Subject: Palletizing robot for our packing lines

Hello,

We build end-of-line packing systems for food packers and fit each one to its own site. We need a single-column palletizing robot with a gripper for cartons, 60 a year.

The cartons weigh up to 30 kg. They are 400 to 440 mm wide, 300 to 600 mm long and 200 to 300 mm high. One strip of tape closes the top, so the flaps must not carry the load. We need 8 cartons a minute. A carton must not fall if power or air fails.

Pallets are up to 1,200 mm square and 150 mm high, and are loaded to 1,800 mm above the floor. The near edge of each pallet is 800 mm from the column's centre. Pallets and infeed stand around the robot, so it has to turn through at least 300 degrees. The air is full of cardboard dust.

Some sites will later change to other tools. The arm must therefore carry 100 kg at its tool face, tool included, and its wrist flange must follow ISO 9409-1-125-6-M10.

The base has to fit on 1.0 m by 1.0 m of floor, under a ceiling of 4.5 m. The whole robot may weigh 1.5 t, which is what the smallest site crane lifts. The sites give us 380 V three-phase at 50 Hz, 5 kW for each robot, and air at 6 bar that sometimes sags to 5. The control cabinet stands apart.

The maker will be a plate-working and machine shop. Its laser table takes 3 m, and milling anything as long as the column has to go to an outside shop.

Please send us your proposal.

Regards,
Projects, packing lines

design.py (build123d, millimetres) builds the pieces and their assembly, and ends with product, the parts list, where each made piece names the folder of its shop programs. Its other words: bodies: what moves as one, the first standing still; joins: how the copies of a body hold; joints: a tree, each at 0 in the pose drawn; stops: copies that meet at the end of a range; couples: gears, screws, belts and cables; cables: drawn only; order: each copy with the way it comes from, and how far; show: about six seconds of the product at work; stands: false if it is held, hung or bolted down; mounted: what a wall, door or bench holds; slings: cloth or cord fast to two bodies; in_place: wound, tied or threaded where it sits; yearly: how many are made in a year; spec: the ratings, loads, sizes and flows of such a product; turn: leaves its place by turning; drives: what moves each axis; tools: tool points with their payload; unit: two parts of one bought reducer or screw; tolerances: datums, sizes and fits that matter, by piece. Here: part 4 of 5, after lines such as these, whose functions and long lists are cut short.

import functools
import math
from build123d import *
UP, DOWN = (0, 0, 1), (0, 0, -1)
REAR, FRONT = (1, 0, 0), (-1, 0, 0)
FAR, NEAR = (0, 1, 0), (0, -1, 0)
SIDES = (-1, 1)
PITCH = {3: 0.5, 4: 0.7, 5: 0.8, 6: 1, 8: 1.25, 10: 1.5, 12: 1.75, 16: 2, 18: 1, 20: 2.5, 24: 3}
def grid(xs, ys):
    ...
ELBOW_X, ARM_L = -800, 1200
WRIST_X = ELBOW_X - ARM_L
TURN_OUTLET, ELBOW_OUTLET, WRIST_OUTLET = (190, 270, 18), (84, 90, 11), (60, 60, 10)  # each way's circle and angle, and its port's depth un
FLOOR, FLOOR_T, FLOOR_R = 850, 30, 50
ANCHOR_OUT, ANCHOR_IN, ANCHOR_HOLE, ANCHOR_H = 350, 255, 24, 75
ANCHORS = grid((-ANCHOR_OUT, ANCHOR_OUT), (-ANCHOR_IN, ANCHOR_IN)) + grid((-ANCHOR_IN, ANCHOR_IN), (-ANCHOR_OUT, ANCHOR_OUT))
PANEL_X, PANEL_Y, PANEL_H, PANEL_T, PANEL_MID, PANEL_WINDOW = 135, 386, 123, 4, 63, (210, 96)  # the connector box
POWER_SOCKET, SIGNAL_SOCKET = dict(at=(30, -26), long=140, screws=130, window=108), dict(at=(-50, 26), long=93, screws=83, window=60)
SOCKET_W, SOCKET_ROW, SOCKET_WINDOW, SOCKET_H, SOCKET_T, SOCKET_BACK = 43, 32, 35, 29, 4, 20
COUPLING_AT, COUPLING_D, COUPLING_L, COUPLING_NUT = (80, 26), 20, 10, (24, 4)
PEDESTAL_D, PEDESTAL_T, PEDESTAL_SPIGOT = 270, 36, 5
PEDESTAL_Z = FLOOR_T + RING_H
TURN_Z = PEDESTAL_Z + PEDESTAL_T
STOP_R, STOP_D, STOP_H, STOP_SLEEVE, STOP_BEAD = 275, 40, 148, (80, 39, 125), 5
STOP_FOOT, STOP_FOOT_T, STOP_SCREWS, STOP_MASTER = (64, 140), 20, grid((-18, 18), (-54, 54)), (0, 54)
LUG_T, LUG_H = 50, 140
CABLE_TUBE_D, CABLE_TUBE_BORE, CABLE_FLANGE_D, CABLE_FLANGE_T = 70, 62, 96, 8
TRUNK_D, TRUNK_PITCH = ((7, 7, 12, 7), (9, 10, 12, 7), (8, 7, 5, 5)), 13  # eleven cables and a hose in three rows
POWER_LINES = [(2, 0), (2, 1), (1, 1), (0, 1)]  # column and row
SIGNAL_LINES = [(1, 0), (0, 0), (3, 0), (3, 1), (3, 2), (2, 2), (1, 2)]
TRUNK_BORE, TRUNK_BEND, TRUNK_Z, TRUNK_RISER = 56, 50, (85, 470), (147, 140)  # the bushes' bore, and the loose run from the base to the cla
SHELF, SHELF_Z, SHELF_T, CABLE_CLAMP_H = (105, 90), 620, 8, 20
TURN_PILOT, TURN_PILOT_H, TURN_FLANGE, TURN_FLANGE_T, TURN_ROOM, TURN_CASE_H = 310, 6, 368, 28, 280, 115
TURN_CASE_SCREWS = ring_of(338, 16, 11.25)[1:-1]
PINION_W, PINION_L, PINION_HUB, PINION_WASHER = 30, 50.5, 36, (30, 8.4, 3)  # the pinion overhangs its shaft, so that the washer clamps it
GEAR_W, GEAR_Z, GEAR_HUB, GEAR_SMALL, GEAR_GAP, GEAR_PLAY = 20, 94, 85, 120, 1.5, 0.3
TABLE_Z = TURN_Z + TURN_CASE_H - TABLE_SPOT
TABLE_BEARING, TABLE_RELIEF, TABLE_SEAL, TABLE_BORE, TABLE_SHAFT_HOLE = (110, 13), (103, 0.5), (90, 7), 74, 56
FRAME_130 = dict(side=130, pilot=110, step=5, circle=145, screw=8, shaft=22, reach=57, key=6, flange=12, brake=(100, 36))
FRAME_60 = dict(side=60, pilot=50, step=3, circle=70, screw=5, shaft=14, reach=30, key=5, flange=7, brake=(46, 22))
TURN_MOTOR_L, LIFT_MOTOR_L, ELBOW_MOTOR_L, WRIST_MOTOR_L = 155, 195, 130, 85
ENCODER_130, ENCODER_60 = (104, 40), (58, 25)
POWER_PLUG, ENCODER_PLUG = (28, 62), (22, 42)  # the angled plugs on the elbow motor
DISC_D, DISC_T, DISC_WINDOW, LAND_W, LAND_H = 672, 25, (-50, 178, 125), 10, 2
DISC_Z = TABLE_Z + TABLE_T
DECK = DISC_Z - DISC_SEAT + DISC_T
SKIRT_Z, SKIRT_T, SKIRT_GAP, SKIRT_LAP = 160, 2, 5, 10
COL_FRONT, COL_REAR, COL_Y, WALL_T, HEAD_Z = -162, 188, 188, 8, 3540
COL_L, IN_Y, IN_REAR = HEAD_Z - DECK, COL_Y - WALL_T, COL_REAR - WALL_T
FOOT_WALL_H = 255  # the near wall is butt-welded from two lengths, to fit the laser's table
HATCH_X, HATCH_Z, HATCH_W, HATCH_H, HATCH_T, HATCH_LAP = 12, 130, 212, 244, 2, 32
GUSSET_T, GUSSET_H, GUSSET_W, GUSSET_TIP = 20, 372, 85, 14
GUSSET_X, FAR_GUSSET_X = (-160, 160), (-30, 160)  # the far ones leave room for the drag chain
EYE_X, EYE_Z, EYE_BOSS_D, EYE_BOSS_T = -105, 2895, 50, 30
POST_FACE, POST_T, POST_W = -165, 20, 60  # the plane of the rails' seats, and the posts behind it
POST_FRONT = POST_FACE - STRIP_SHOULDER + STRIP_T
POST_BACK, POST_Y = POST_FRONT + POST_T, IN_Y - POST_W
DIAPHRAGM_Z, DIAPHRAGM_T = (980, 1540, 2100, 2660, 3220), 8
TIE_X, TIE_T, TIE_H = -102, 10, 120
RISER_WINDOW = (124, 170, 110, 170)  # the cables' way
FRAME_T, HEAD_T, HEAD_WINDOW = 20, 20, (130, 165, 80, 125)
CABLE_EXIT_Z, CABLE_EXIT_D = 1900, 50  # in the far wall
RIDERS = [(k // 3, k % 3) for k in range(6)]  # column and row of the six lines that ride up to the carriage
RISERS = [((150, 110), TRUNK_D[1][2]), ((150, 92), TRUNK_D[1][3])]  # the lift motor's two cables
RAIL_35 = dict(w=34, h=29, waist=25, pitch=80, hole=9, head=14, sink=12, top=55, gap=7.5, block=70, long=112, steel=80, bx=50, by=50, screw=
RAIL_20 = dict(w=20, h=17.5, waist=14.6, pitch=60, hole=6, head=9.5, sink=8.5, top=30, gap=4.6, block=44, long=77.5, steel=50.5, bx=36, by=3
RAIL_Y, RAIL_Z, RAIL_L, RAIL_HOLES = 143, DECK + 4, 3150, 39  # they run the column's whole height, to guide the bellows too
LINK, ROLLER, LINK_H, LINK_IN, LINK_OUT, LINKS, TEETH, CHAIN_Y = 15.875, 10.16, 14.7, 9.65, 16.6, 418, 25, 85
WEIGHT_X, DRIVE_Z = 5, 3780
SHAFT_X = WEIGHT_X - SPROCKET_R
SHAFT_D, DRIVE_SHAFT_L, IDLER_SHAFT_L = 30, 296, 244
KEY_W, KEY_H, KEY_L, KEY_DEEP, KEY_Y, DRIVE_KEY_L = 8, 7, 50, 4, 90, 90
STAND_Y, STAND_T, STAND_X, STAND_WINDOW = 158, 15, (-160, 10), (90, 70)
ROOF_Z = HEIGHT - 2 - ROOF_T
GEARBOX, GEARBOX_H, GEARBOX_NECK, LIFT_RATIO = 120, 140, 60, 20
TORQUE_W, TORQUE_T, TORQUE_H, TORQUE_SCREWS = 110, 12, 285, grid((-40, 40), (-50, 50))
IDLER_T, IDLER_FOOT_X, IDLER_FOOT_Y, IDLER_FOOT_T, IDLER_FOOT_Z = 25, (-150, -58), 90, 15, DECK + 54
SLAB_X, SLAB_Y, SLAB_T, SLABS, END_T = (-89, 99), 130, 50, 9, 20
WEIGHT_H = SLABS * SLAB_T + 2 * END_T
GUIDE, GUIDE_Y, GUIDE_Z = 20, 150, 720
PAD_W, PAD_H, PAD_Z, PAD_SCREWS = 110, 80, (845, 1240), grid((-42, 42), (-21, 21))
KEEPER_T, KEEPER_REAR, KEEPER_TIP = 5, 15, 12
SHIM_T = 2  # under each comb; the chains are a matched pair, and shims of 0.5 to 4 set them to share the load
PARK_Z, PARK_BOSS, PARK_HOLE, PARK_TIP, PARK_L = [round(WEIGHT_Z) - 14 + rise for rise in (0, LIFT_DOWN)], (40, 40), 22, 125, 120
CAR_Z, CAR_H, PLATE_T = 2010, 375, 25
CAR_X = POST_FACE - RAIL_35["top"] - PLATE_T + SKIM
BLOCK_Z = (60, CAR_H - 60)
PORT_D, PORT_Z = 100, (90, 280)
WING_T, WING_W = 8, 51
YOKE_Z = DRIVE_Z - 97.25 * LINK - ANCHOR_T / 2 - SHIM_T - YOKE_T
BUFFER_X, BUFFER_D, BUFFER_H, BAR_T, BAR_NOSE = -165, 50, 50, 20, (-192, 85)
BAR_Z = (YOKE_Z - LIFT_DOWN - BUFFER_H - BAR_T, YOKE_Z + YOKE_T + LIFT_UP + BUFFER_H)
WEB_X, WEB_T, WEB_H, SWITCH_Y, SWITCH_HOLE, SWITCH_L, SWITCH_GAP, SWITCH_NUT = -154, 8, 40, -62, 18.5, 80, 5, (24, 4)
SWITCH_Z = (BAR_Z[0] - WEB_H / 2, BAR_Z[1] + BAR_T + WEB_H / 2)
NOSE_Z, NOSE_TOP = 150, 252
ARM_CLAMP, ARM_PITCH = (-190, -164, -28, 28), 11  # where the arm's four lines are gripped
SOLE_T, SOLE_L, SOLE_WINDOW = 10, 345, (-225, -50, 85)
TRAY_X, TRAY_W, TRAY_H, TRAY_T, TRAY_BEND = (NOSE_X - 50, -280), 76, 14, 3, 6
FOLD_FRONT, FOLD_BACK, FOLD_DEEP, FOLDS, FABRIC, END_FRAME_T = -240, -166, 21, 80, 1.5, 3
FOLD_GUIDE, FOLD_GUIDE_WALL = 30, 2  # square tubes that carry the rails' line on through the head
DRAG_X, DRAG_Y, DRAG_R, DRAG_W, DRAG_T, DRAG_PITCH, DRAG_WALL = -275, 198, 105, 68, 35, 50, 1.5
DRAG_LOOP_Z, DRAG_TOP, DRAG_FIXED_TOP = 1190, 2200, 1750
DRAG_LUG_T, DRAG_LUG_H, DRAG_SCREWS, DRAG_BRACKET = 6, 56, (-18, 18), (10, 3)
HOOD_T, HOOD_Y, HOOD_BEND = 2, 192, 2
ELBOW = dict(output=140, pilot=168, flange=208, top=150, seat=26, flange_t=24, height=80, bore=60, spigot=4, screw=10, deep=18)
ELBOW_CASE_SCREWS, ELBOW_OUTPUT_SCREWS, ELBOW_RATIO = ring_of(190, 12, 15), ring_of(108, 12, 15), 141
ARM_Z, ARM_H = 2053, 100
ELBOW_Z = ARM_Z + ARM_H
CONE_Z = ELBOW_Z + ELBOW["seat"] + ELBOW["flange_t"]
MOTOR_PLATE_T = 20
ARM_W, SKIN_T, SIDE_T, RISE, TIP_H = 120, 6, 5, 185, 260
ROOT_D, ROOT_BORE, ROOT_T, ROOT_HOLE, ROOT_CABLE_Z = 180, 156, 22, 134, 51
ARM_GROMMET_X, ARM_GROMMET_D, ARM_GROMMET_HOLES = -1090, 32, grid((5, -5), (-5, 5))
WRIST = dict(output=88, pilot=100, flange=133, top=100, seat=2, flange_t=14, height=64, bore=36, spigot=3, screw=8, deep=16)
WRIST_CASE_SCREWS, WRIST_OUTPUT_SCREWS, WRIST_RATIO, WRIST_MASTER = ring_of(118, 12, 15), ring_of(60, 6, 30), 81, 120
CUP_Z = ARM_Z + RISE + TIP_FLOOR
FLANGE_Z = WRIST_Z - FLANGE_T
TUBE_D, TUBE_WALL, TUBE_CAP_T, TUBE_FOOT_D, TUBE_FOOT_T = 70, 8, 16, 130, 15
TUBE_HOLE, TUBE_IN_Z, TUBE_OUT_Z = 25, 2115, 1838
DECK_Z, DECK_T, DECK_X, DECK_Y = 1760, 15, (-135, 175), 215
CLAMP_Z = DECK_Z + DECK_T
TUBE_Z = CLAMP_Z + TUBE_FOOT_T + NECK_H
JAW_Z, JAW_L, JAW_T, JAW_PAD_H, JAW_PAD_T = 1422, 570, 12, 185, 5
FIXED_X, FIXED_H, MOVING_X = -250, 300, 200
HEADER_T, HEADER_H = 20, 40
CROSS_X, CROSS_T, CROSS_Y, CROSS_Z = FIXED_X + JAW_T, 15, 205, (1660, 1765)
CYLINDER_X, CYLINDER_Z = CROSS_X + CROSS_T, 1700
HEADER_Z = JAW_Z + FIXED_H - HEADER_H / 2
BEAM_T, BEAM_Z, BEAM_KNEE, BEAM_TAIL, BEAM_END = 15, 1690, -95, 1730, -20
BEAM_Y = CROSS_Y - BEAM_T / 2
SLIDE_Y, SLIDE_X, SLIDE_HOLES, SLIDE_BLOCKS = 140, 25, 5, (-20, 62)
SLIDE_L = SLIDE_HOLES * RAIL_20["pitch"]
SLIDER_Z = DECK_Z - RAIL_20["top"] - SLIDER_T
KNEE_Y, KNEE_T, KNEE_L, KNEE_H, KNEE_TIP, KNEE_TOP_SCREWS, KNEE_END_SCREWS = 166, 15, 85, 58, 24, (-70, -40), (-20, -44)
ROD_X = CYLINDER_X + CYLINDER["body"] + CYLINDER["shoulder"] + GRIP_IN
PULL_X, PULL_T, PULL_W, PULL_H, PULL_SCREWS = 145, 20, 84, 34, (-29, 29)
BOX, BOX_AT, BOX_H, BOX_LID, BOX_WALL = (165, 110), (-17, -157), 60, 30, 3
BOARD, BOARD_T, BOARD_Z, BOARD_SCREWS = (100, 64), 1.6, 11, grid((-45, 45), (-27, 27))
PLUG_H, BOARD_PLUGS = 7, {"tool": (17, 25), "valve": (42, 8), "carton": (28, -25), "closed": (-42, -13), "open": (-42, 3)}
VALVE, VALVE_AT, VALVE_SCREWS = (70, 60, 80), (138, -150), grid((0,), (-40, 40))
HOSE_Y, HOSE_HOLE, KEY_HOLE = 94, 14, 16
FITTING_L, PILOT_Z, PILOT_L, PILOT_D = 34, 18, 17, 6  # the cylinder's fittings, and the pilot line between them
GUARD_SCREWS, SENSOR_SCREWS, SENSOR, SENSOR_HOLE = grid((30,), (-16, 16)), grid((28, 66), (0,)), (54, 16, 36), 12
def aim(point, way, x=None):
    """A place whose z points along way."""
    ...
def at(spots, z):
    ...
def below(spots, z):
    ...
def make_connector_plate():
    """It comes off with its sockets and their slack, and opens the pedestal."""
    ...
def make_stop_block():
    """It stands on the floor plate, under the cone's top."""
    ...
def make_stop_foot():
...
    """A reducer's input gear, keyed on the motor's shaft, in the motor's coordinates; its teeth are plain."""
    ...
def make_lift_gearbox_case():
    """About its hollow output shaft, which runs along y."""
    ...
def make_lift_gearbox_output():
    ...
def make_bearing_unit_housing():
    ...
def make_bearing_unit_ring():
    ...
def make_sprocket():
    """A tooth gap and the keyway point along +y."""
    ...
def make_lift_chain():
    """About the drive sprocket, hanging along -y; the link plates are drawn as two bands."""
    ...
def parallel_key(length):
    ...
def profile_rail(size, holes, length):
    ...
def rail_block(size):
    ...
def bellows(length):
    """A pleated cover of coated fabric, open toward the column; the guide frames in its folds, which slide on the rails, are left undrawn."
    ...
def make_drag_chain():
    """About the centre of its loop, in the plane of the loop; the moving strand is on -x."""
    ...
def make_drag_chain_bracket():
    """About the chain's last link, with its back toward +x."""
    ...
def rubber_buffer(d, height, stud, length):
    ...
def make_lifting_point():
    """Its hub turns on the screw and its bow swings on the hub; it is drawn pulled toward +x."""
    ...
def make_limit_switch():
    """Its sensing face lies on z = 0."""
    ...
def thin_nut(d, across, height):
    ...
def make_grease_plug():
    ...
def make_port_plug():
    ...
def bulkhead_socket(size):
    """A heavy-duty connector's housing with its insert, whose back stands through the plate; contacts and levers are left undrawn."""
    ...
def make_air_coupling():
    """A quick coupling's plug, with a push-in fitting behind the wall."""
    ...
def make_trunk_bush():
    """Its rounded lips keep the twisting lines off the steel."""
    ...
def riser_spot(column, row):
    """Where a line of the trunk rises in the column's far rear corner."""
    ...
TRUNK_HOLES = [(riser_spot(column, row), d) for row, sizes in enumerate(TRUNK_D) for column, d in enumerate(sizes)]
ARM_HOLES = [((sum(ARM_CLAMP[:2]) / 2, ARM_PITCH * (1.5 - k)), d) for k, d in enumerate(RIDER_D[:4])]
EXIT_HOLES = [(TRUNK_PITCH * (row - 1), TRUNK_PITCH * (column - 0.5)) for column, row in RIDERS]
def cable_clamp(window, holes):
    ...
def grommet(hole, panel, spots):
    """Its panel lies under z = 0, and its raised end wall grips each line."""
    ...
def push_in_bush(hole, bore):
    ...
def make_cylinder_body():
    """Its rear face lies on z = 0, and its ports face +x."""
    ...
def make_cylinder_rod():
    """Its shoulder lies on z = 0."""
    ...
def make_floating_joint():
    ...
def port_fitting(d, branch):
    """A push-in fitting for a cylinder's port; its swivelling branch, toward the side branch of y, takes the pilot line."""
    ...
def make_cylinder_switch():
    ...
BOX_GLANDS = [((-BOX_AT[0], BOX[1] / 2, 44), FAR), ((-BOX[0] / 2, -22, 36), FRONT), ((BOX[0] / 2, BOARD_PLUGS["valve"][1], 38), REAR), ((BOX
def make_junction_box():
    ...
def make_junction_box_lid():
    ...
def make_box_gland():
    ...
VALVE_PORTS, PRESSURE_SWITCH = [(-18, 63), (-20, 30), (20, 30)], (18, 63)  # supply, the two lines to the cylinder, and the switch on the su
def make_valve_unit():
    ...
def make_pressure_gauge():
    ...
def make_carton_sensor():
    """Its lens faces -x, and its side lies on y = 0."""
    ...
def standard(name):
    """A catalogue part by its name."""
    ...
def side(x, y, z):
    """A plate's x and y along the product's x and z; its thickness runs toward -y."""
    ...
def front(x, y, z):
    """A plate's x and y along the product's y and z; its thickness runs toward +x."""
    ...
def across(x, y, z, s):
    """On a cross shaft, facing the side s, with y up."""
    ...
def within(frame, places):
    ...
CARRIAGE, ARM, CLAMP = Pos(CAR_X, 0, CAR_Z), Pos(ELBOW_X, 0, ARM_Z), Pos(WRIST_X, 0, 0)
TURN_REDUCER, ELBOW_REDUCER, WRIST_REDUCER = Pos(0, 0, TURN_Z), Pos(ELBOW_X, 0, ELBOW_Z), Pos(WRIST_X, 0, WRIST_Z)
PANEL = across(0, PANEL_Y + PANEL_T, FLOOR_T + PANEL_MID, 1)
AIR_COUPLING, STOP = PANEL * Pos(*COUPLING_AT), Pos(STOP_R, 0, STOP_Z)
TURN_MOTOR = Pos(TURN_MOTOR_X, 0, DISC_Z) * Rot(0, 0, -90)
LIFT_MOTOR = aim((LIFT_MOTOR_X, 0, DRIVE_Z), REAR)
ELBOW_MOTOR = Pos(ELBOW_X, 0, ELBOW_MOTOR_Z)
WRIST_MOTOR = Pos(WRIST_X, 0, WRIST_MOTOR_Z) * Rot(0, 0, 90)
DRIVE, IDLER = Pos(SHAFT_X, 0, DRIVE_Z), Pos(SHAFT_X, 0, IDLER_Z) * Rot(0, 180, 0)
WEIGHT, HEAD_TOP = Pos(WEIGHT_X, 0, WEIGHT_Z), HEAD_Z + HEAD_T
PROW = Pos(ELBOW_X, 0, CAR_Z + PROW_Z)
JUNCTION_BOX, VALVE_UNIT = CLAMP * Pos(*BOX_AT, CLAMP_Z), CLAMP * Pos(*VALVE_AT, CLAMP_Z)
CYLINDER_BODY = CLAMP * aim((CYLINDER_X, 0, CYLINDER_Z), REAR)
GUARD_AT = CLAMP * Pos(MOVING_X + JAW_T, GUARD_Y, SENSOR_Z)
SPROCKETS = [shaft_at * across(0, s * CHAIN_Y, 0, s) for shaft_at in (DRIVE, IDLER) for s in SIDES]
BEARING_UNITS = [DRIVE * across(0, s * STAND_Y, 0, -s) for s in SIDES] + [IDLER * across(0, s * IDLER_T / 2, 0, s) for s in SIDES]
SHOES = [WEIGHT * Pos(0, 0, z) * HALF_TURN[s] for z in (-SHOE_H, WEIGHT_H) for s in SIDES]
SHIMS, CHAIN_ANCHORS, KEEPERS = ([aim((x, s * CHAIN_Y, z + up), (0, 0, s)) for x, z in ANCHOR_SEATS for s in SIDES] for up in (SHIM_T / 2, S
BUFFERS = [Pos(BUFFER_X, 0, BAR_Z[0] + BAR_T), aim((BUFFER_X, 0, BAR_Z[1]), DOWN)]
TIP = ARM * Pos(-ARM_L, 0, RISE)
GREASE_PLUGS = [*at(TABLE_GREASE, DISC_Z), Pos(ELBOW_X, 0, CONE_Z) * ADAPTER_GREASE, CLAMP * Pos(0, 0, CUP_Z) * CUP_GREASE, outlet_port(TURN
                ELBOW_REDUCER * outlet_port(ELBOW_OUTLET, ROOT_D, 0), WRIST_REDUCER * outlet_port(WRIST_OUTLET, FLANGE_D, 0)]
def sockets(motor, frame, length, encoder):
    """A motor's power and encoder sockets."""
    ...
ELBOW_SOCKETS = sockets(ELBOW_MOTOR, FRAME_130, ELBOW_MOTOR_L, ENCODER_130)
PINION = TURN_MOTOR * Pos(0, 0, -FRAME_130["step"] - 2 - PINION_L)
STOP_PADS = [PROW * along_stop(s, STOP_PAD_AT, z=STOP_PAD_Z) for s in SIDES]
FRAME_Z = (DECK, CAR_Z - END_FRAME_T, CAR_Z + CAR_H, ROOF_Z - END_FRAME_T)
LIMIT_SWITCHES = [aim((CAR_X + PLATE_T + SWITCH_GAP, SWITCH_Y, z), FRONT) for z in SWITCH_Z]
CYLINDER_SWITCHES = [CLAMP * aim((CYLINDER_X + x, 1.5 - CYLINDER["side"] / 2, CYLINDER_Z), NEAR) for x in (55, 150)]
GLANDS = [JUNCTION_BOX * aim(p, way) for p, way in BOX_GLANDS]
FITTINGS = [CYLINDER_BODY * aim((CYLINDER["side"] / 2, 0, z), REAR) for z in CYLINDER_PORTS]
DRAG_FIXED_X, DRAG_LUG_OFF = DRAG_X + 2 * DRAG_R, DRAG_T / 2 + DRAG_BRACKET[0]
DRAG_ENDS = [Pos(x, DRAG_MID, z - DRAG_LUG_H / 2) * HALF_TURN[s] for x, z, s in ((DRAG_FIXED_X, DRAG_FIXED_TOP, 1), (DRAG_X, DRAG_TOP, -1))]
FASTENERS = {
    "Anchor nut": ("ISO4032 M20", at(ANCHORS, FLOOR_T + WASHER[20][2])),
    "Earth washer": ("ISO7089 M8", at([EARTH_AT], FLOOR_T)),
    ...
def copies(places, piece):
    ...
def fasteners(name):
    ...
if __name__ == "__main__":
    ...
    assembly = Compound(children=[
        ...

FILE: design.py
        Pos(STOP_R, 0, FLOOR_T) * make_stop_block(),  # Stop block-1
        STOP * make_stop_foot(),  # Stop foot-1
        STOP * Pos(0, 0, STOP_BEAD) * make_stop_post(),  # Stop post-1
        STOP * Pos(0, 0, STOP_FOOT_T + STOP_BEAD) * ring(*STOP_SLEEVE),  # Turn buffer-1
        *copies(at(ANCHORS, ANCHOR_H), standard(f"ROD M20x{ANCHOR_H}")),  # Floor anchor
        *copies(at(ANCHORS, FLOOR_T), standard("ISO7089 M20")),  # Anchor washer
        PANEL * Pos(0, 0, -PANEL_T) * make_connector_plate(),  # Connector plate-1
        PANEL * Pos(*POWER_SOCKET["at"]) * bulkhead_socket(POWER_SOCKET),  # Power socket-1
        PANEL * Pos(*SIGNAL_SOCKET["at"]) * bulkhead_socket(SIGNAL_SOCKET),  # Signal socket-1
        AIR_COUPLING * make_air_coupling(),  # Air coupling-1
        AIR_COUPLING * Pos(0, 0, -PANEL_T - COUPLING_NUT[1]) * thin_nut(COUPLING_D, *COUPLING_NUT),  # Coupling nut-1
        *copies([aim((0, 0, PEDESTAL_Z), DOWN), Pos(0, 0, DISC_Z)], make_trunk_bush()),  # Trunk bush
        Pos(0, 0, TURN_Z + PEDESTAL_SPIGOT) * make_cable_tube(),  # Cable tube-1
        TURN_REDUCER * make_turn_reducer_shaft(),  # Turn reducer shaft-1
        TURN_REDUCER * make_turn_reducer_case(),  # Turn reducer case-1
        *copies([TURN_REDUCER * Pos(0, 0, z) for z in TURN_BEARING_Z], ring(*TURN_BEARING)),  # Turn main bearing
        TURN_REDUCER * make_turn_reducer_gear(),  # Turn centre gear-1
        TURN_REDUCER * Pos(0, 0, TURN_CASE_H - 0.9) * o_ring(315, 3),  # Turn O-ring-1
        Pos(0, 0, TABLE_Z) * make_turntable(),  # Turntable-1
        *copies([TURN_REDUCER * Pos(0, 0, z) for z in GEAR_BEARING_Z], gear_bearing_ring(TABLE_BEARING[0], TABLE_BEARING[0] - 8, 0.05)),  # Gear bearing outer ring
        *copies([TURN_REDUCER * Pos(0, 0, z) for z in GEAR_BEARING_Z], gear_bearing_ring(GEAR_HUB, GEAR_HUB + 8, 0)),  # Gear bearing inner ring
        Pos(0, 0, TABLE_Z + SEAL_DEEP) * ring(TABLE_SEAL[0], CABLE_TUBE_D, TABLE_SEAL[1]),  # Cable tube seal-1
        *copies(GREASE_PLUGS, make_grease_plug()),  # Grease plug
        TURN_MOTOR * servo_housing(FRAME_130, TURN_MOTOR_L),  # Turn motor housing-1
        TURN_MOTOR * servo_stator(FRAME_130, TURN_MOTOR_L),  # Turn motor stator-1
        TURN_MOTOR * servo_rotor(FRAME_130, TURN_MOTOR_L),  # Turn motor rotor-1
        TURN_MOTOR * servo_brake(FRAME_130, TURN_MOTOR_L),  # Turn motor brake-1

        TURN_MOTOR * Pos(0, 0, TURN_MOTOR_L) * servo_encoder(ENCODER_130),  # Turn motor encoder-1
        PINION * make_turn_pinion(),  # Turn pinion-1
        PINION * Pos(0, 0, -PINION_WASHER[2]) * ring(*PINION_WASHER),  # Pinion washer-1
        Pos(0, 0, DECK - DISC_T) * make_foot_disc(),  # Foot disc-1
        Pos(0, 0, SKIRT_Z) * make_drum_skirt(),  # Drum skirt-1
        Pos(-STOP_R, 0, DECK - DISC_T - LUG_H) * make_stop_lug(),  # Stop lug-1
        side(0, -IN_Y, DECK) * make_foot_wall(),  # Foot wall-1
        side(0, -IN_Y, DECK + FOOT_WALL_H) * make_near_wall(),  # Near wall-1
        side(0, COL_Y, DECK) * make_far_wall(),  # Far wall-1
        front(IN_REAR, 0, DECK) * make_rear_wall(),  # Rear wall-1
        aim((POST_FRONT, POST_Y + POST_W / 2, DECK), FRONT, NEAR) * make_far_rail_post(),  # Far rail post-1
        aim((POST_FRONT, -POST_Y - POST_W / 2, DECK), FRONT, NEAR) * make_near_rail_post(),  # Near rail post-1
        *copies([aim((POST_FACE, s * RAIL_Y, RAIL_Z + RAIL_L / 2 + k * STRIP_PITCH), FRONT, (0, -s, 0)) for s in SIDES for k in (-1, 0, 1)], make_rail_strip()),  # Rail strip
        *copies([Pos(0, 0, z) for z in DIAPHRAGM_Z], make_diaphragm()),  # Diaphragm
        *copies([front(TIE_X, 0, z + DIAPHRAGM_T) for z in DIAPHRAGM_Z], make_cross_tie()),  # Cross tie
        *copies([Pos(0, 0, z) for z in BAR_Z], make_stop_bar()),  # Stop bar
        *copies([front(WEB_X - WEB_T / 2, 0, z) for z in SWITCH_Z], make_stop_web()),  # Stop web
        *copies([aim((IN_REAR, 0, z), FRONT) for z in PARK_Z], make_parking_boss()),  # Parking boss
        Pos(0, 0, SHELF_Z) * make_clamp_shelf(),  # Clamp shelf-1
        Pos(0, 0, SHELF_Z + (SHELF_T - CABLE_CLAMP_H) / 2) * cable_clamp(RISER_WINDOW, TRUNK_HOLES),  # Cable clamp-1
        Pos(0, 0, HEAD_Z - FRAME_T) * make_top_frame(),  # Top frame-1
        *copies([aim((x + GUSSET_T, -COL_Y, DECK), FRONT, NEAR) for x in GUSSET_X] + [front(x, COL_Y, DECK) for x in FAR_GUSSET_X], make_side_gusset()),  # Side gusset
        *copies([side(COL_REAR, y, DECK) for y in (GUSSET_T - COL_Y, COL_Y)], make_rear_gusset()),  # Rear gusset
        *copies([aim((EYE_X, s * IN_Y, EYE_Z), (0, -s, 0)) for s in SIDES], make_eye_boss()),  # Eye boss
        *copies([aim((EYE_X, s * COL_Y, EYE_Z), (0, s, 0), UP) for s in SIDES], make_lifting_point()),  # Lifting point
        side(HATCH_X, -COL_Y, DECK + HATCH_Z) * make_access_cover(),  # Access cover-1
        aim((TRUNK_RISER[0], COL_Y, CABLE_EXIT_Z), FAR) * grommet(CABLE_EXIT_D, WALL_T, EXIT_HOLES),  # Column grommet-1
        front(DRAG_FIXED_X + DRAG_LUG_OFF, DRAG_MID, DRAG_FIXED_TOP - DRAG_LUG_H) * make_fixed_chain_lug(),  # Fixed chain lug-1
        *copies([aim((POST_FACE, s * RAIL_Y, RAIL_Z + RAIL_L / 2), FRONT, UP) for s in SIDES], profile_rail(RAIL_35, RAIL_HOLES, RAIL_L)),  # Lift rail
        *copies(BUFFERS, rubber_buffer(BUFFER_D, BUFFER_H, 10, 28)),  # Lift buffer
        *copies(LIMIT_SWITCHES, make_limit_switch()),  # Limit switch
        *copies([aim((WEB_X + s * WEB_T / 2, SWITCH_Y, z), (s, 0, 0)) for s in SIDES for z in SWITCH_Z], thin_nut(18, *SWITCH_NUT)),  # Switch nut
        *copies([Pos(x, y, GUIDE_Z) for x, y in GUIDE_TOPS], make_guide_bar()),  # Guide bar
        *copies([aim((WEIGHT_X, s * IN_Y, z), (0, -s, 0)) for s in SIDES for z in PAD_Z], make_guide_pad()),  # Guide pad
        Pos(0, 0, IDLER_FOOT_Z) * make_idler_foot(),  # Idler foot-1
        side(0, IDLER_T / 2, IDLER_FOOT_Z + IDLER_FOOT_T) * make_idler_stand(),  # Idler stand-1
        Pos(0, 0, HEAD_Z) * make_head_plate(),  # Head plate-1
        Pos(0, 0, HEAD_Z) * cable_clamp(HEAD_WINDOW, RISERS),  # Riser clamp-1
        *copies([side(0, y, HEAD_TOP) for y in (-STAND_Y, STAND_Y + STAND_T)], make_head_stand()),  # Head stand
        front(SHAFT_X - GEARBOX / 2 - TORQUE_T, 0, HEAD_TOP) * make_torque_plate(),  # Torque plate-1
        Pos(0, 0, ROOF_Z) * make_head_roof(),  # Head roof-1
        *copies(at(grid((COL_FRONT - FOLD_GUIDE / 2,), (-RAIL_Y, RAIL_Y)), HEAD_Z), make_bellows_guide()),  # Bellows guide
        Pos(0, 0, HEAD_Z) * make_head_cover_back(),  # Head cover back-1
        *copies([side(0, y, HEAD_Z) for y in (HOOD_T - HOOD_Y, HOOD_Y)], make_head_cover_side()),  # Head cover side
        DRIVE * make_drive_shaft(),  # Drive shaft-1
        IDLER * make_idler_shaft(),  # Idler shaft-1
        *copies([shaft_at * Pos(0, s * KEY_Y, SHAFT_D / 2 - KEY_DEEP) for shaft_at in (DRIVE, IDLER) for s in SIDES], parallel_key(KEY_L)),  # Sprocket key
        DRIVE * Pos(0, 0, SHAFT_D / 2 - KEY_DEEP) * parallel_key(DRIVE_KEY_L),  # Gearbox key-1
        *copies(SPROCKETS, make_sprocket()),  # Sprocket
        *copies(BEARING_UNITS, make_bearing_unit_housing()),  # Flange bearing housing
        *copies(BEARING_UNITS, make_bearing_unit_ring()),  # Flange bearing ring
        DRIVE * make_lift_gearbox_case(),  # Lift gearbox case-1
        DRIVE * across(0, 0, 0, 1) * make_lift_gearbox_output(),  # Lift gearbox output-1
        LIFT_MOTOR * input_gear(FRAME_130, 73.7),  # Lift gearbox input-1
        LIFT_MOTOR * servo_housing(FRAME_130, LIFT_MOTOR_L),  # Lift motor housing-1
        LIFT_MOTOR * servo_stator(FRAME_130, LIFT_MOTOR_L),  # Lift motor stator-1
        LIFT_MOTOR * servo_rotor(FRAME_130, LIFT_MOTOR_L),  # Lift motor rotor-1
        LIFT_MOTOR * servo_brake(FRAME_130, LIFT_MOTOR_L),  # Lift motor brake-1
        LIFT_MOTOR * Pos(0, 0, LIFT_MOTOR_L) * servo_encoder(ENCODER_130),  # Lift motor encoder-1
        *copies([side(SHAFT_X, s * CHAIN_Y, DRIVE_Z) for s in SIDES], make_lift_chain()),  # Lift chain
        *copies([WEIGHT, WEIGHT * Pos(0, 0, WEIGHT_H - END_T)], make_weight_end_plate()),  # Weight end plate
        *copies([WEIGHT * Pos(0, 0, END_T + k * SLAB_T) for k in range(SLABS)], make_weight_slab()),  # Weight slab
        *copies(SHOES, make_guide_shoe()),  # Guide shoe
        Pos(0, 0, FRAME_Z[0] + END_FRAME_T) * bellows(FRAME_Z[1] - FRAME_Z[0] - END_FRAME_T),  # Lower bellows-1
        Pos(0, 0, FRAME_Z[2] + END_FRAME_T) * bellows(FRAME_Z[3] - FRAME_Z[2] - END_FRAME_T),  # Upper bellows-1
        *copies(CHAIN_ANCHORS, make_chain_anchor()),  # Chain anchor
        *copies([place * Pos(0, 0, -SHIM_T / 2) for place in SHIMS], make_anchor_shim()),  # Anchor shim
        *copies([place * Pos(0, 0, -KEEPER_T / 2) for place in KEEPERS], make_chain_keeper()),  # Chain keeper
        *copies([aim((POST_FACE, s * RAIL_Y, CAR_Z + z), FRONT, UP) for s in SIDES for z in BLOCK_Z], rail_block(RAIL_35)),  # Lift rail block
        CARRIAGE * front(0, 0, 0) * make_carriage_plate(),  # Carriage plate-1
        *copies([CARRIAGE * aim((0, 0, z), FRONT) for z in PORT_Z], make_port_plug()),  # Port plug
        *copies([CARRIAGE * side(PLATE_T, y, 0) for y in (WING_T - COL_Y, COL_Y)], make_carriage_wing()),  # Carriage wing
        Pos(YOKE_X, 0, YOKE_Z) * make_chain_yoke(),  # Chain yoke-1
        CARRIAGE * make_near_cheek(),  # Near cheek-1
        CARRIAGE * make_far_cheek(),  # Far cheek-1
        CARRIAGE * Pos(0, 0, NOSE_Z) * make_elbow_seat(),  # Elbow seat-1
        CARRIAGE * make_carriage_sole(),  # Carriage sole-1
        PROW * make_carriage_prow(),  # Carriage prow-1
        ARM * make_prow_web(),  # Prow web-1
        CARRIAGE * Pos(0, 0, NOSE_Z) * cable_clamp(ARM_CLAMP, ARM_HOLES),  # Carriage clamp-1
        *copies(STOP_PADS, make_elbow_stop_pad()),  # Elbow stop pad
        CARRIAGE * Pos(0, 0, SOLE_T) * make_cable_tray(),  # Cable tray-1
        front(DRAG_X - DRAG_LUG_OFF - DRAG_LUG_T, DRAG_MID, DRAG_TOP - DRAG_LUG_H) * make_moving_chain_lug(),  # Moving chain lug-1
        *copies([Pos(0, 0, z) for z in FRAME_Z], make_bellows_frame()),  # Bellows frame
        side(DRAG_X + DRAG_R, DRAG_MID, DRAG_LOOP_Z) * make_drag_chain(),  # Drag chain-1
        *copies(DRAG_ENDS, make_drag_chain_bracket()),  # Drag chain bracket
        ELBOW_REDUCER * reducer_case(ELBOW, ELBOW_CASE_SCREWS, 10, False),  # Elbow reducer case-1
        ELBOW_REDUCER * reducer_output(ELBOW, ELBOW_OUTPUT_SCREWS, FRAME_130["shaft"], ELBOW_OUTLET),  # Elbow reducer output-1
        *copies([ELBOW_REDUCER * Pos(0, 0, z) for z in reducer_bearings(ELBOW)[1]], ring(*reducer_bearings(ELBOW)[0])),  # Elbow main bearing
        ELBOW_MOTOR * input_gear(FRAME_130, 151),  # Elbow reducer input-1
        ELBOW_REDUCER * Pos(0, 0, ELBOW["height"] - 6.6) * o_ring(ELBOW["top"] - 3.2, 2),  # Elbow O-ring-1
        Pos(ELBOW_X, 0, CONE_Z) * make_elbow_adapter(),  # Elbow adapter-1
        ELBOW_MOTOR * Pos(0, 0, -MOTOR_PLATE_T) * make_elbow_motor_plate(),  # Elbow motor plate-1
        ELBOW_MOTOR * servo_housing(FRAME_130, ELBOW_MOTOR_L),  # Elbow motor housing-1
        ELBOW_MOTOR * servo_stator(FRAME_130, ELBOW_MOTOR_L),  # Elbow motor stator-1
        ELBOW_MOTOR * servo_rotor(FRAME_130, ELBOW_MOTOR_L),  # Elbow motor rotor-1
        ELBOW_MOTOR * servo_brake(FRAME_130, ELBOW_MOTOR_L),  # Elbow motor brake-1
        ELBOW_MOTOR * Pos(0, 0, ELBOW_MOTOR_L) * servo_encoder(ENCODER_130),  # Elbow motor encoder-1
        ELBOW_SOCKETS[0] * angled_plug(POWER_PLUG),  # Elbow power plug-1
        ELBOW_SOCKETS[1] * angled_plug(ENCODER_PLUG),  # Elbow encoder plug-1
        ARM * Pos(0, 0, SKIN_T) * make_arm_root(),  # Arm root-1
        ARM * make_arm_belly(),  # Arm belly-1
        ARM * make_arm_back(),  # Arm back-1
        ARM * side(0, SIDE_T - ARM_W / 2, 0) * make_near_arm_side(),  # Near arm side-1
        ARM * side(0, ARM_W / 2, 0) * make_far_arm_side(),  # Far arm side-1
        TIP * make_arm_tip(),  # Arm tip-1
        TIP * TIP_RIM * make_tip_cover(),  # Tip cover-1
        ARM * make_cable_bush(),  # Cable bush-1
        ARM * aim((SIDE_GROMMET[0], ARM_W / 2, SIDE_GROMMET[1]), FAR) * grommet(ARM_GROMMET_D, SIDE_T, ARM_GROMMET_HOLES),  # Arm grommet-1
        WRIST_REDUCER * reducer_case(WRIST, WRIST_CASE_SCREWS, 5, True),  # Wrist reducer case-1
        WRIST_REDUCER * reducer_output(WRIST, WRIST_OUTPUT_SCREWS, FRAME_60["shaft"], WRIST_OUTLET),  # Wrist reducer output-1
        *copies([WRIST_REDUCER * Pos(0, 0, z) for z in reducer_bearings(WRIST)[1]], ring(*reducer_bearings(WRIST)[0])),  # Wrist main bearing
        WRIST_MOTOR * input_gear(FRAME_60, 94),  # Wrist reducer input-1
        WRIST_REDUCER * Pos(0, 0, WRIST["height"] - 6.6) * o_ring(WRIST["top"] - 3.2, 2),  # Wrist O-ring-1
        CLAMP * Pos(0, 0, CUP_Z) * make_wrist_adapter(),  # Wrist adapter-1
        WRIST_MOTOR * servo_housing(FRAME_60, WRIST_MOTOR_L),  # Wrist motor housing-1
        WRIST_MOTOR * servo_stator(FRAME_60, WRIST_MOTOR_L),  # Wrist motor stator-1
        WRIST_MOTOR * servo_rotor(FRAME_60, WRIST_MOTOR_L),  # Wrist motor rotor-1
        WRIST_MOTOR * servo_brake(FRAME_60, WRIST_MOTOR_L),  # Wrist motor brake-1
        WRIST_MOTOR * Pos(0, 0, WRIST_MOTOR_L) * servo_encoder(ENCODER_60),  # Wrist motor encoder-1
        CLAMP * Pos(0, 0, FLANGE_Z) * make_tool_flange(),  # Tool flange-1
        CLAMP * aim((0, 0, FLANGE_Z), DOWN) * make_tube_cap(),  # Tube cap-1
        CLAMP * Pos(0, 0, TUBE_Z) * make_wrist_tube(),  # Wrist tube-1
        CLAMP * Pos(0, 0, CLAMP_Z) * make_tube_foot(),  # Tube foot-1
        *copies([CLAMP * aim((0, s * TUBE_D / 2, z), (0, s, 0)) for s, z in ((1, TUBE_IN_Z), (-1, TUBE_OUT_Z))], push_in_bush(TUBE_HOLE, 21)),  # Tube bush
        CLAMP * aim((0, -TUBE_D / 2, TUBE_IN_Z), NEAR) * push_in_bush(TUBE_HOLE, 0),  # Tube plug-1
        CLAMP * Pos(0, 0, DECK_Z) * make_clamp_deck(),  # Clamp deck-1
        *copies(within(CLAMP, at(HOSE_AT, CLAMP_Z)), push_in_bush(HOSE_HOLE, 9)),  # Hose bush
        *copies([CLAMP * side(0, s * BEAM_Y + BEAM_T / 2, BEAM_Z) for s in SIDES], make_clamp_beam()),  # Clamp beam
        CLAMP * front(CROSS_X, 0, CROSS_Z[0]) * make_cross_member(),  # Cross member-1
        CLAMP * front(FIXED_X, 0, JAW_Z) * make_fixed_jaw(),  # Fixed jaw-1
        CLAMP * front(FIXED_X - HEADER_T, 0, HEADER_Z) * make_jaw_header(),  # Jaw header-1
        *copies([CLAMP * front(x, 0, JAW_Z) for x in (FIXED_X + JAW_T, MOVING_X - JAW_PAD_T)], make_jaw_pad()),  # Jaw pad
        *copies(within(CLAMP, below(grid((SLIDE_X,), (-SLIDE_Y, SLIDE_Y)), DECK_Z)), profile_rail(RAIL_20, SLIDE_HOLES, SLIDE_L)),  # Slide rail
        *copies(within(CLAMP, below(grid(SLIDE_BLOCKS, (-SLIDE_Y, SLIDE_Y)), DECK_Z)), rail_block(RAIL_20)),  # Slide rail block
        CLAMP * Pos(0, 0, SLIDER_Z) * make_jaw_slider(),  # Jaw slider-1
        CLAMP * front(MOVING_X, 0, JAW_Z) * make_moving_jaw(),  # Moving jaw-1
        *copies([CLAMP * side(MOVING_X, s * KNEE_Y + KNEE_T / 2, SLIDER_Z) for s in SIDES], make_jaw_knee()),  # Jaw knee
        CLAMP * front(PULL_X, 0, SLIDER_Z) * make_pull_lug(),  # Pull lug-1
        CYLINDER_BODY * make_cylinder_body(),  # Cylinder body-1
        CLAMP * aim((ROD_X, 0, CYLINDER_Z), REAR) * make_cylinder_rod(),  # Cylinder rod-1
        CLAMP * aim((ROD_X, 0, CYLINDER_Z), REAR) * make_floating_joint(),  # Floating joint-1
        FITTINGS[0] * port_fitting(15, 1),  # Air fitting-1
        FITTINGS[1] * port_fitting(20, -1),  # Check valve-1
        *copies(CYLINDER_SWITCHES, make_cylinder_switch()),  # Cylinder switch
        JUNCTION_BOX * make_junction_box(),  # Junction box-1
        JUNCTION_BOX * Pos(0, 0, BOX_H) * make_junction_box_lid(),  # Junction box lid-1
        JUNCTION_BOX * Pos(0, 0, BOARD_Z) * make_clamp_board(),  # Clamp board-1
        *copies(GLANDS, make_box_gland()),  # Box gland
        VALVE_UNIT * make_valve_unit(),  # Valve unit-1
        VALVE_UNIT * aim((-VALVE[0] / 4, -VALVE[1] / 2, 25), NEAR) * Pos(-10, 0) * make_pressure_gauge(),  # Pressure gauge-1
        GUARD_AT * make_sensor_bracket(),  # Sensor bracket-1
        GUARD_AT * make_carton_sensor(),  # Carton sensor-1
        *fasteners("Anchor nut"),  # Anchor nut
        *fasteners("Earth washer"),  # Earth washer
        *fasteners("Earth screw"),  # Earth screw
        *fasteners("Connector plate screw"),  # Connector plate screw
        *fasteners("Socket screw"),  # Socket screw
        *fasteners("Stop screw"),  # Stop screw
        *fasteners("Cable tube screw"),  # Cable tube screw
        *fasteners("Turn shaft screw"),  # Turn shaft screw
        *fasteners("Turn case screw"),  # Turn case screw
        *fasteners("Pinion screw, thread lock"),  # Pinion screw, thread lock
        *fasteners("Turn motor screw"),  # Turn motor screw
        *fasteners("Foot dowel"),  # Foot dowel
        *fasteners("Foot screw"),  # Foot screw
        *fasteners("Skirt screw"),  # Skirt screw
        *fasteners("Rail screw"),  # Rail screw
        *fasteners("Guide pad screw"),  # Guide pad screw
        *fasteners("Guide top screw"),  # Guide top screw
        *fasteners("Access cover screw"),  # Access cover screw
        *fasteners("Idler stud"),  # Idler stud
        *fasteners("Lower idler washer"),  # Lower idler washer
        *fasteners("Lower idler nut"),  # Lower idler nut
        *fasteners("Upper idler washer"),  # Upper idler washer
        *fasteners("Upper idler nut"),  # Upper idler nut
        *fasteners("Idler bearing screw"),  # Idler bearing screw
        *fasteners("Idler bearing washer"),  # Idler bearing washer
        *fasteners("Idler bearing nut"),  # Idler bearing nut
        *fasteners("Drive bearing screw"),  # Drive bearing screw
        *fasteners("Drive bearing nut"),  # Drive bearing nut
        *fasteners("Drive set screw"),  # Drive set screw
        *fasteners("Idler set screw"),  # Idler set screw
        *fasteners("Drive grub screw"),  # Drive grub screw
        *fasteners("Idler grub screw"),  # Idler grub screw
        *fasteners("Lift gear screw, thread lock"),  # Lift gear screw, thread lock
        *fasteners("Elbow gear screw, thread lock"),  # Elbow gear screw, thread lock
        *fasteners("Wrist gear screw, thread lock"),  # Wrist gear screw, thread lock
        *fasteners("Torque plate screw"),  # Torque plate screw
        *fasteners("Lift motor screw"),  # Lift motor screw
        *fasteners("Head dowel"),  # Head dowel
        *fasteners("Head screw"),  # Head screw
        *fasteners("Head cover screw"),  # Head cover screw
        *fasteners("Tie rod"),  # Tie rod
        *fasteners("Tie rod nut"),  # Tie rod nut
        *fasteners("Shoe washer"),  # Shoe washer
        *fasteners("Shoe screw"),  # Shoe screw
        *fasteners("Parking screw"),  # Parking screw
        *fasteners("Parking nut"),  # Parking nut
        *fasteners("Anchor screw"),  # Anchor screw
        *fasteners("Block screw"),  # Block screw
        *fasteners("Yoke screw"),  # Yoke screw
        *fasteners("Stop pad screw"),  # Stop pad screw
        *fasteners("Tray screw, thread lock"),  # Tray screw, thread lock
        *fasteners("Bellows screw, thread lock"),  # Bellows screw, thread lock
        *fasteners("Carriage bellows screw, thread lock"),  # Carriage bellows screw, thread lock
        *fasteners("Fixed chain screw"),  # Fixed chain screw
        *fasteners("Moving chain screw"),  # Moving chain screw
        *fasteners("Elbow case screw"),  # Elbow case screw
        *fasteners("Elbow plate screw"),  # Elbow plate screw
        *fasteners("Elbow motor screw"),  # Elbow motor screw
        *fasteners("Elbow output screw"),  # Elbow output screw
        *fasteners("Bush screw"),  # Bush screw
        *fasteners("Wrist case screw"),  # Wrist case screw
        *fasteners("Wrist adapter screw"),  # Wrist adapter screw
        *fasteners("Tip cover screw"),  # Tip cover screw
        *fasteners("Wrist motor screw"),  # Wrist motor screw
        *fasteners("Wrist output screw"),  # Wrist output screw
        *fasteners("Flange dowel"),  # Flange dowel
        *fasteners("Flange screw"),  # Flange screw
        *fasteners("Tube foot screw"),  # Tube foot screw
        *fasteners("Slide rail screw"),  # Slide rail screw
        *fasteners("Beam screw"),  # Beam screw
        *fasteners("Cross member screw"),  # Cross member screw
        *fasteners("Cylinder screw"),  # Cylinder screw
        *fasteners("Fixed jaw screw"),  # Fixed jaw screw
        *fasteners("Header screw"),  # Header screw
        *fasteners("Header end screw"),  # Header end screw
        *fasteners("Slider screw"),  # Slider screw
        *fasteners("Knee screw"),  # Knee screw
        *fasteners("Pull lug screw"),  # Pull lug screw
        *fasteners("Moving jaw screw"),  # Moving jaw screw
        *fasteners("Sensor bracket screw"),  # Sensor bracket screw
        *fasteners("Sensor screw"),  # Sensor screw
        *fasteners("Box screw"),  # Box screw
        *fasteners("Board screw"),  # Board screw
        *fasteners("Lid screw"),  # Lid screw
        *fasteners("Valve screw"),  # Valve screw
    ])


def run(body, corners, d):
    """Points along a polyline whose corners are bent to a little over three diameters, or to a radius given after their place."""
    spots = [Vector(*c[:3]) for c in corners]
    ways = [(b - a).normalized() for a, b in zip(spots, spots[1:])]
    points = [(spots[0], ways[0])]
    for p, corner, a, b in zip(spots[1:], corners[1:], ways, ways[1:]):
        back = max(max([3.3 * d, *corner[3:]]) * math.tan(math.radians(a.get_angle(b)) / 2), d)
        points += [(p - a * back, a), (p + b * back, b)]
    points.append((spots[-1], ways[-1]))
    kept = [now for before, now in zip([None] + points, points) if not before or (now[0] - before[0]).length > 1]
    return [[body, [round(v, 1) for v in p], [round(v, 3) for v in w]] for p, w in kept]


def lead(d, finish, *runs):
    return {"d": d, "finish": finish, "through": [point for body, corners in runs for point in run(body, corners, d)]}


def spot(place, x=0, y=0, z=0):
    return tuple((place * Pos(x, y, z)).position)


def plugs(*motor):
    """Where a motor's power and encoder cables end."""
    return [spot(socket) for socket in sockets(*motor)]


def at_panel(line):
    """Where a line starts, on the back of its socket, as a place on the connector plate."""
    for lines, size in ((POWER_LINES, POWER_SOCKET), (SIGNAL_LINES, SIGNAL_SOCKET)):
        if line in lines:
            return size["at"][0] + size["window"] * ((lines.index(line) + 0.5) / len(lines) - 0.5), size["at"][1]
    return COUPLING_AT


def trunk(column, row, *onward):
    """From the connector plate up the hollow reducer, round the turn motor and into the cable clamp.
    Nothing grips the lines on this way of 1.1 m, so that the turn twists them by 150 degrees a metre; they are rated for 180."""
    x, y, riser, start = TRUNK_PITCH * (column - 1.5), TRUNK_PITCH * (row - 1), riser_spot(column, row), at_panel((column, row))
    low, high = TRUNK_Z[0] + y, TRUNK_Z[1] - y
    behind = spot(PANEL, *start, -50)
    under = [(behind[0], 295 - 8 * column, FLOOR_T + 12), (x, 235 - 8 * column, FLOOR_T + 12)] if (column, row) in SIGNAL_LINES[:2] else []  # these two cross under the power cables
    return [("base", [spot(PANEL, *start, -SOCKET_BACK), behind, *under, (x, 170, low), (x, y, low, TRUNK_BEND), (x, y, TRUNK_Z[0] + 70)]),
            ("column", [(x, y, DECK + 15), (x, y, high, TRUNK_BEND), (x, riser[1], high, TRUNK_BEND), (*riser, high, TRUNK_BEND), *onward])]


def to_turn_motor(column, plug, y, z):
    """Back from the clamp, over the motor."""
    return trunk(column, 0, (*riser_spot(column, 0), z), (plug[0], y, z), (plug[0], y, plug[2]), plug)


def to_lift_motor(column, riser, plug, out):
    return trunk(column, 1, (*riser_spot(column, 1), DIAPHRAGM_Z[-1] + 60), (*riser, HEAD_Z - 80), (*riser, HEAD_TOP + 160 - out / 1.5), (plug[0], out, plug[2] - 65), (plug[0], out, plug[2]), plug)


def to_limit_switch(column, switch):
    """Along the rear and near walls, between the front chain and the counterweight, and into the switch from behind."""
    (x, y), end, lane = riser_spot(column, 2), spot(switch, z=-SWITCH_L), WALL_T - IN_Y
    return trunk(column, 2, (x, y, end[2]), (x, lane, end[2]), (TIE_X, lane, end[2]), (TIE_X, *end[1:]), end)

def through_drag_chain(k, *onward):
    """The k-th of the six lines that ride up to the carriage."""
    (column, row), z, y, top = RIDERS[k], CABLE_EXIT_Z + EXIT_HOLES[k][1], DRAG_Y + 9 + 10 * k, 2247 + 10 * k
    x, inside = riser_spot(column, row)
    runs = trunk(column, row, (x, inside, z), (x, 238 + TRUNK_PITCH * row, z), (DRAG_FIXED_X, y, z), (DRAG_FIXED_X, y, DRAG_LOOP_Z))
    loop = ("column", [(DRAG_X + DRAG_R + 1, y, DRAG_LOOP_Z - DRAG_R), (DRAG_X + DRAG_R, y, DRAG_LOOP_Z - DRAG_R)])
    rise = ("column", [(DRAG_X, y, DRAG_LOOP_Z), (DRAG_X, y, DRAG_LOOP_Z + 1)])
    return runs + [loop, rise, ("carriage", [(DRAG_X, y, DRAG_TOP - 100), (DRAG_X, y, top), *((px, py, top if pz is None else pz) for px, py, pz in onward)])]


def to_elbow_motor(k, plug, y):
    """Along the far cheek, and into an angled plug from behind."""
    (x, _, z), low = plug, ELBOW_Z + 50
    return through_drag_chain(k, (-320, y, None), (-440, y, None), (-560, y, low), (x, y, low), (x, y, z), plug)


def along_arm(k, *onward):
    """Up the elbow's axis. The lines lie loose for 1.7 m, from the carriage's clamp to the arm's grommet, so that the elbow twists them by 80 degrees a metre."""
    (clamp, y), tray, level = ARM_HOLES[k][0], CAR_Z + SOLE_T + TRAY_T + 6.5, ARM_Z + ROOT_CABLE_Z
    x, z, bend = ELBOW_X + SIDE_GROMMET[0] + ARM_GROMMET_HOLES[k][0], ARM_Z + SIDE_GROMMET[1] + ARM_GROMMET_HOLES[k][1], (level - tray) / 2
    inside = [(ELBOW_X, y, level - bend), (ELBOW_X, y, level, bend), (ELBOW_X - 410, y, level), (ELBOW_X - 680, y, z), (x, y, z)]
    return through_drag_chain(k, (-330, y, None), (CAR_X + clamp, y, None), (CAR_X + clamp, y, tray), (ELBOW_X + bend, y, tray)) + [
        ("arm", inside + [(x if px is None else px, py, z if pz is None else pz) for px, py, pz in onward])]


def to_wrist_motor(k, plug, x, y):
    return along_arm(k, (None, y, None), (WRIST_X + x, y, None), (WRIST_X + x, y, plug[2]), plug)


def down_wrist_tube(k, x, *onward):
    """A hanging loop behind the tube lets the wrist turn."""
    y, x = 160 - 5 * k, WRIST_X + x
    return along_arm(k, (None, y, None), (x + 35, y, None), (x + 35, y, 2200)) + [
        ("wrist", [(x + 20, 150, 1960), (x + 20, 150, 1925), (x, 85, 1925), (x, 85, TUBE_IN_Z), (x, 0, TUBE_IN_Z), (x, 0, TUBE_OUT_Z), *onward])]


def from_board(plug, gland):
    """From a plug on the clamp board up to its gland's height."""
    return [spot(JUNCTION_BOX, *BOARD_PLUGS[plug], z) for z in (BOARD_Z + BOARD_T + PLUG_H, BOX_GLANDS[gland][0][2])]


def to_cylinder(port, fitting, x, y):
    start, end = spot(VALVE_UNIT, VALVE_PORTS[port][0], VALVE[1] / 2 + 14, VALVE_PORTS[port][1]), spot(fitting, z=FITTING_L)
    x, z = WRIST_X + x, start[2]
    corners = [start, (start[0], y, z), (x + 50, y, z), (x, HOSE_Y, z), (x, HOSE_Y, CYLINDER_Z), (end[0], HOSE_Y, CYLINDER_Z), end]
    return [("wrist", list(dict.fromkeys(tuple(round(v, 1) for v in corner) for corner in corners)))]


def to_cylinder_switch(plug, switch, off):
    end, (x, y, z) = spot(switch, -14, 0, 3), spot(GLANDS[1], off, 0, -14)
    return [("wrist", [*from_board(plug, 1), (x, y, z), (x - 62, y, z), (x - 62, y, CYLINDER_Z + off * 4), (end[0] - 30, end[1] - 12, CYLINDER_Z + off * 4), (end[0] - 10, end[1], end[2]), end])]


TURN_PLUGS, LIFT_PLUGS = plugs(TURN_MOTOR, FRAME_130, TURN_MOTOR_L, ENCODER_130), plugs(LIFT_MOTOR, FRAME_130, LIFT_MOTOR_L, ENCODER_130)
ELBOW_PLUGS = [spot(socket, *plug_outlet(size)) for socket, size in zip(ELBOW_SOCKETS, (POWER_PLUG, ENCODER_PLUG))]
WRIST_PLUGS = plugs(WRIST_MOTOR, FRAME_60, WRIST_MOTOR_L, ENCODER_60)
AIR_IN = spot(VALVE_UNIT, VALVE_PORTS[0][0], VALVE[1] / 2 + 14, VALVE_PORTS[0][1])
SENSOR_PLUG, SENSOR_GLAND = spot(GUARD_AT, 22, -SENSOR[1] / 2, SENSOR[2] / 2), spot(GLANDS[3], z=-14)
BLACK_LEAD, PALE_LEAD = "black rubber", "#d8dad2 plastic"


# ---- The product
YELLOW, GREY, BLACK, ALUMINIUM = "#e8a400 paint", "#b0b8b2 paint", "#101210 paint", "#cfd0c0 anodised aluminium"
S235, S355, DC01, AL = "mild steel S235", "structural steel S355", "steel DC01", "aluminium 6061-T6"


def made(material, finish, *names):
    return {name: {"folder": name.lower().replace(" ", "_"), "material": material, "finish": finish} for name in names}


def bought(name, material, finish, grams, threads=(), **more):
    return {"bought": name, "material": material, "finish": finish, "grams": grams, **({"threads": list(threads)} if threads else {}), **more}


def taps(places, d, depth, pitch=None):
    return [{"male": False, "d": d, "pitch": pitch or PITCH[d], "from": spot(p), "to": spot(p, z=-depth)} for p in places]


def stud(d, start, end, pitch=None):
    return [{"male": True, "d": d, "pitch": pitch or PITCH[d], "from": [0, 0, start], "to": [0, 0, end]}]


def motor(axis, name, frame, housing, stator, rotor, brake, encoder):
    return {f"{axis} motor housing": bought(name, "aluminium", "#141414 paint", housing), f"{axis} motor stator": bought(name, "electrical steel and copper", "copper", stator),
            f"{axis} motor rotor": bought(name, "steel", "bright steel", rotor, taps(below([(0, 0)], -frame["reach"]), frame["screw"], 2.2 * frame["screw"])),
            f"{axis} motor brake": bought(name, "steel", "blackened steel", brake), f"{axis} motor encoder": bought(name, "aluminium", "#141414 paint", encoder)}


def reducer(axis, name, size, screws, case, output, bearing, gear):
    return {f"{axis} reducer case": bought(name, "steel", "blackened steel", case), f"{axis} main bearing": bought(name, "bearing steel", "bright steel", bearing),
            f"{axis} reducer output": bought(name, "steel", "steel", output, taps(below(screws, 0), size["screw"], size["deep"])), f"{axis} reducer input": bought(name, "steel", "steel", gear)}


def rail(name, title, size, length, per_metre, block):
    return {name: bought(title, "bearing steel", "ground steel", round(per_metre * length)),
            f"{name} block": bought(title, "bearing steel", "ground steel", block, taps(at(grid((-size["bx"] / 2, size["bx"] / 2), (-size["by"] / 2, size["by"] / 2)), size["top"]), size["screw"], size["deep"]))}


def each(name, count=1, first=1):
    return [f"{name}-{k}" for k in range(first, first + (len(FASTENERS[name][1]) if name in FASTENERS and count == 1 else count))]


def one(*names):
    return [copy for name in names for copy in each(name)]


def motor_parts(axis):
    return one(*(f"{axis} motor {part}" for part in ("housing", "stator", "brake", "encoder")))


def put(names, way=UP, travel=60, **more):
    return [{"put": [names] if isinstance(names, str) else names, "from": list(way), "travel": travel, **more}]


def via(name, *moves):
    return [{"put": [name], "path": [list(move) for move in moves]}]


def fasten(*names, out=0, then=lambda p: []):
    """Steps that drive screws, nuts or pins along their own axes; then gives the further way out from a place in the midst of things."""
    steps = []
    for name in names:
        kind, places = FASTENERS[name]
        paths, travel = {}, out or int(kind.partition("x")[2] or 10) + 3
        for copy, place in zip(each(name), places):
            path = (place.z_axis.direction * travel, *then(place.position))
            paths.setdefault(tuple(tuple(round(v, 3) + 0 for v in move) for move in path), []).append(copy)
        steps += [{"put": copies, "path": [list(move) for move in path]} for path, copies in paths.items()]
    return steps


def inward(p, by):
    return (0, -math.copysign(by, p.Y), 0)


def off_wrist(p):
    return (3 * (p.X - WRIST_X), 3 * p.Y, 0)


def group(name, *steps):
    return [{"group": name, "steps": [step for some in steps for step in some]}]


def both(name, travel=40, first=1):
    """The near and the far copy, each from its side."""
    return [put(f"{name}-{first + k}", (0, s, 0), travel)[0] for k, s in enumerate(SIDES)]


def joined(how, host, *names):
    return [[name, host, how] for name in names]


def hinge(name, on, moves, point, axis, swing=None):
    return {"name": name, "type": "hinge", "on": on, "moves": moves, "at": list(point), "axis": list(axis), **({"range": [-swing, swing]} if swing else {})}


def slide(name, on, moves, point, axis, low, high):
    return {"name": name, "type": "slide", "on": on, "moves": moves, "at": list(point), "axis": list(axis), "range": [low, high]}


# The reducers have their types' ratings, but their pilots and bolt circles are estimates, to be checked against the supplier's drawings
# They run in grease; motor flanges, the reducers' screwed faces, the cable tube's spigot and the grease plugs go on with liquid sealant.
TURN_UNIT = "hollow cycloidal reducer RV-200C, 34.86:1, rated 1960 N m, main bearings 8820 N m, with centre gear"
LIFT_UNIT = "right-angle planetary gearbox 20:1, rated 320 N m, hollow shaft 30"
LIFT_SERVO = "AC servo motor 2 kW 380 V, 9.55 N m, peak 28.6 N m, 2000 rpm, 17-bit multi-turn absolute encoder, spring brake 16 N m"
ELBOW_SERVO = "AC servo motor 1 kW 380 V, 4.77 N m, peak 14.3 N m, 2000 rpm, 3000 at most, 17-bit multi-turn absolute encoder, spring brake 16 N m"
BEARING_UNIT = "four-bolt flanged ball bearing 206 with grub screw, bore 30, 19.5 kN"
DRAG_CHAIN = "drag chain 32 x 65, pitch 50, R105, with end brackets"
AIR_CYLINDER = "air cylinder ISO 15552, 50 x 100, 1178 N at 6 bar, with two 24 V reed switches"
ENCLOSURE, VALVE_NAME = "junction box 165 x 110 x 90, IP65", "5/2 double solenoid valve 24 V 2 W, detented, with regulator, gauge and pressure switch"
COLUMN_WELDS = one("Foot disc", "Stop lug", "Foot wall", "Near wall", "Far wall", "Rear wall", "Far rail post", "Near rail post", "Top frame", "Fixed chain lug", "Clamp shelf")

product = {
    "name": "Single-column palletizing robot",
    "yearly": 60,
    "pieces": {
        **made(S235, BLACK, "Floor plate", "Pedestal cone", "Pedestal ring", "Pedestal rib", "Pedestal flange", "Connector box", "Connector box roof", "Connector plate",
               "Stop block", "Stop foot", "Stop post", "Head roof", "Bellows guide", "Bellows frame"),
        **made(DC01, BLACK, "Tip cover"),
        **made("stainless steel 304", "stainless steel", "Anchor shim"),
        **made(S355, BLACK, "Cable tray"),
        **made(S355, "blackened steel", "Turntable", "Cable tube", "Chain yoke", "Chain keeper"),
        **made("case-hardening steel 16MnCr5", "steel", "Turn pinion"),
        **made(S235, GREY, "Foot disc", "Stop lug", "Foot wall", "Near wall", "Far wall", "Rear wall", "Far rail post", "Near rail post", "Rail strip", "Diaphragm", "Cross tie", "Stop bar", "Top frame", "Side gusset",
               "Stop web", "Parking boss", "Clamp shelf", "Rear gusset", "Eye boss", "Fixed chain lug", "Idler foot", "Idler stand", "Head plate", "Head stand", "Torque plate"),
        **made(DC01, GREY, "Drum skirt", "Access cover"),
        **made(S235, "oiled bright steel", "Guide bar", "Guide pad"),
        **made(DC01, "#f0b810 paint", "Head cover back", "Head cover side"),
        **made("steel C45", "ground steel", "Drive shaft", "Idler shaft"),
        **made(S235, "#c0281e paint", "Weight end plate", "Weight slab"),
        **made("acetal (POM)", "white plastic", "Guide shoe"),
        **made("acetal (POM)", "black plastic", "Cable bush"),
        **made("steel C45", "blackened steel", "Chain anchor"),
        **made(S235, YELLOW, "Carriage plate", "Carriage wing", "Near cheek", "Far cheek", "Elbow seat", "Carriage sole", "Carriage prow", "Prow web", "Moving chain lug",
               "Arm root", "Arm belly", "Arm back", "Near arm side", "Far arm side", "Arm tip"),
        **made(S355, "#141414 paint", "Elbow adapter"),
        **made(AL, "#141414 paint", "Elbow motor plate", "Wrist adapter"),
        **made(S355, "chrome", "Tool flange", "Tube cap", "Wrist tube", "Tube foot"),
        **made(AL, ALUMINIUM, "Clamp deck", "Clamp beam", "Cross member", "Fixed jaw", "Jaw header", "Jaw slider", "Moving jaw", "Jaw knee", "Pull lug"),
        **made("stainless steel 304", "stainless steel", "Sensor bracket"),
        **made("rubber NBR", "black rubber", "Jaw pad"),
        **made("FR4", "green", "Clamp board"),
        "Turn buffer": bought("hollow rubber buffer 80 x 39 x 125", "rubber", "black rubber", 550),
        "Lift buffer": bought("rubber buffer 50 x 50 M10, stud 28 mm", "rubber", "black rubber", 160, stud(10, 0, -28)),
        "Elbow stop pad": bought("rubber buffer plate 124 x 112, 25 thick, bonded to a 4 mm steel back", "rubber", "black rubber", 810),
        "Floor anchor": {"bought": f"ROD M20x{ANCHOR_H}", "finish": "zinc steel"},  # a resin anchor, of which only what stands above the concrete is drawn
        "Anchor washer": {"bought": "ISO7089 M20", "finish": "zinc steel"},
        "Power socket": bought("heavy-duty connector, bulkhead housing 24B, 24 poles and earth, 500 V 16 A", "die-cast aluminium", "dark grey paint", 330),
        "Signal socket": bought("heavy-duty connector, screened bulkhead housing 10B, 42 poles, 250 V 10 A", "die-cast aluminium", "nickel", 200),
        "Air coupling": bought("bulkhead quick coupling DN 7.2, M20 x 1.5, for 8 mm hose", "brass", "nickel", 55, stud(COUPLING_D, 0, -COUPLING_L, 1.5)),
        "Coupling nut": bought("thin hexagon nut M20 x 1.5", "brass", "nickel", 6, taps([Pos(0, 0, COUPLING_NUT[1])], COUPLING_D, COUPLING_NUT[1], 1.5)),
        "Trunk bush": bought("flanged cable guard bush for a 62 mm bore", "PA6", "black plastic", 14),
        "Cable clamp": bought("slit twelve-way cable clamp insert for a 46 x 60 window", "rubber", "black rubber", 45),
        "Carriage clamp": bought("slit four-way cable clamp insert for a 26 x 56 window", "rubber", "black rubber", 28),
        "Turn reducer shaft": bought(TURN_UNIT, "steel", "steel", 24000),
        "Turn reducer case": bought(TURN_UNIT, "steel", "blackened steel", 21000, taps(at(TURN_CASE_SCREWS, TURN_CASE_H), 12, TURN_FLANGE_T)),
        "Turn main bearing": bought(TURN_UNIT, "bearing steel", "bright steel", 2300),
        "Turn centre gear": bought(TURN_UNIT, "case-hardened steel", "steel", 5000),
        "Turn O-ring": {"bought": "ORING 315x3"},
        "Elbow O-ring": {"bought": "ORING 146.8x2"},
        "Wrist O-ring": {"bought": "ORING 96.8x2"},
        "Gear bearing outer ring": bought("ball bearing 6817, 85 x 110 x 13", "bearing steel", "bright steel", 160),
        "Gear bearing inner ring": bought("ball bearing 6817, 85 x 110 x 13", "bearing steel", "bright steel", 110),
        "Cable tube seal": bought("rotary shaft seal 70 x 90 x 7, NBR", "rubber NBR", "black rubber", 32),
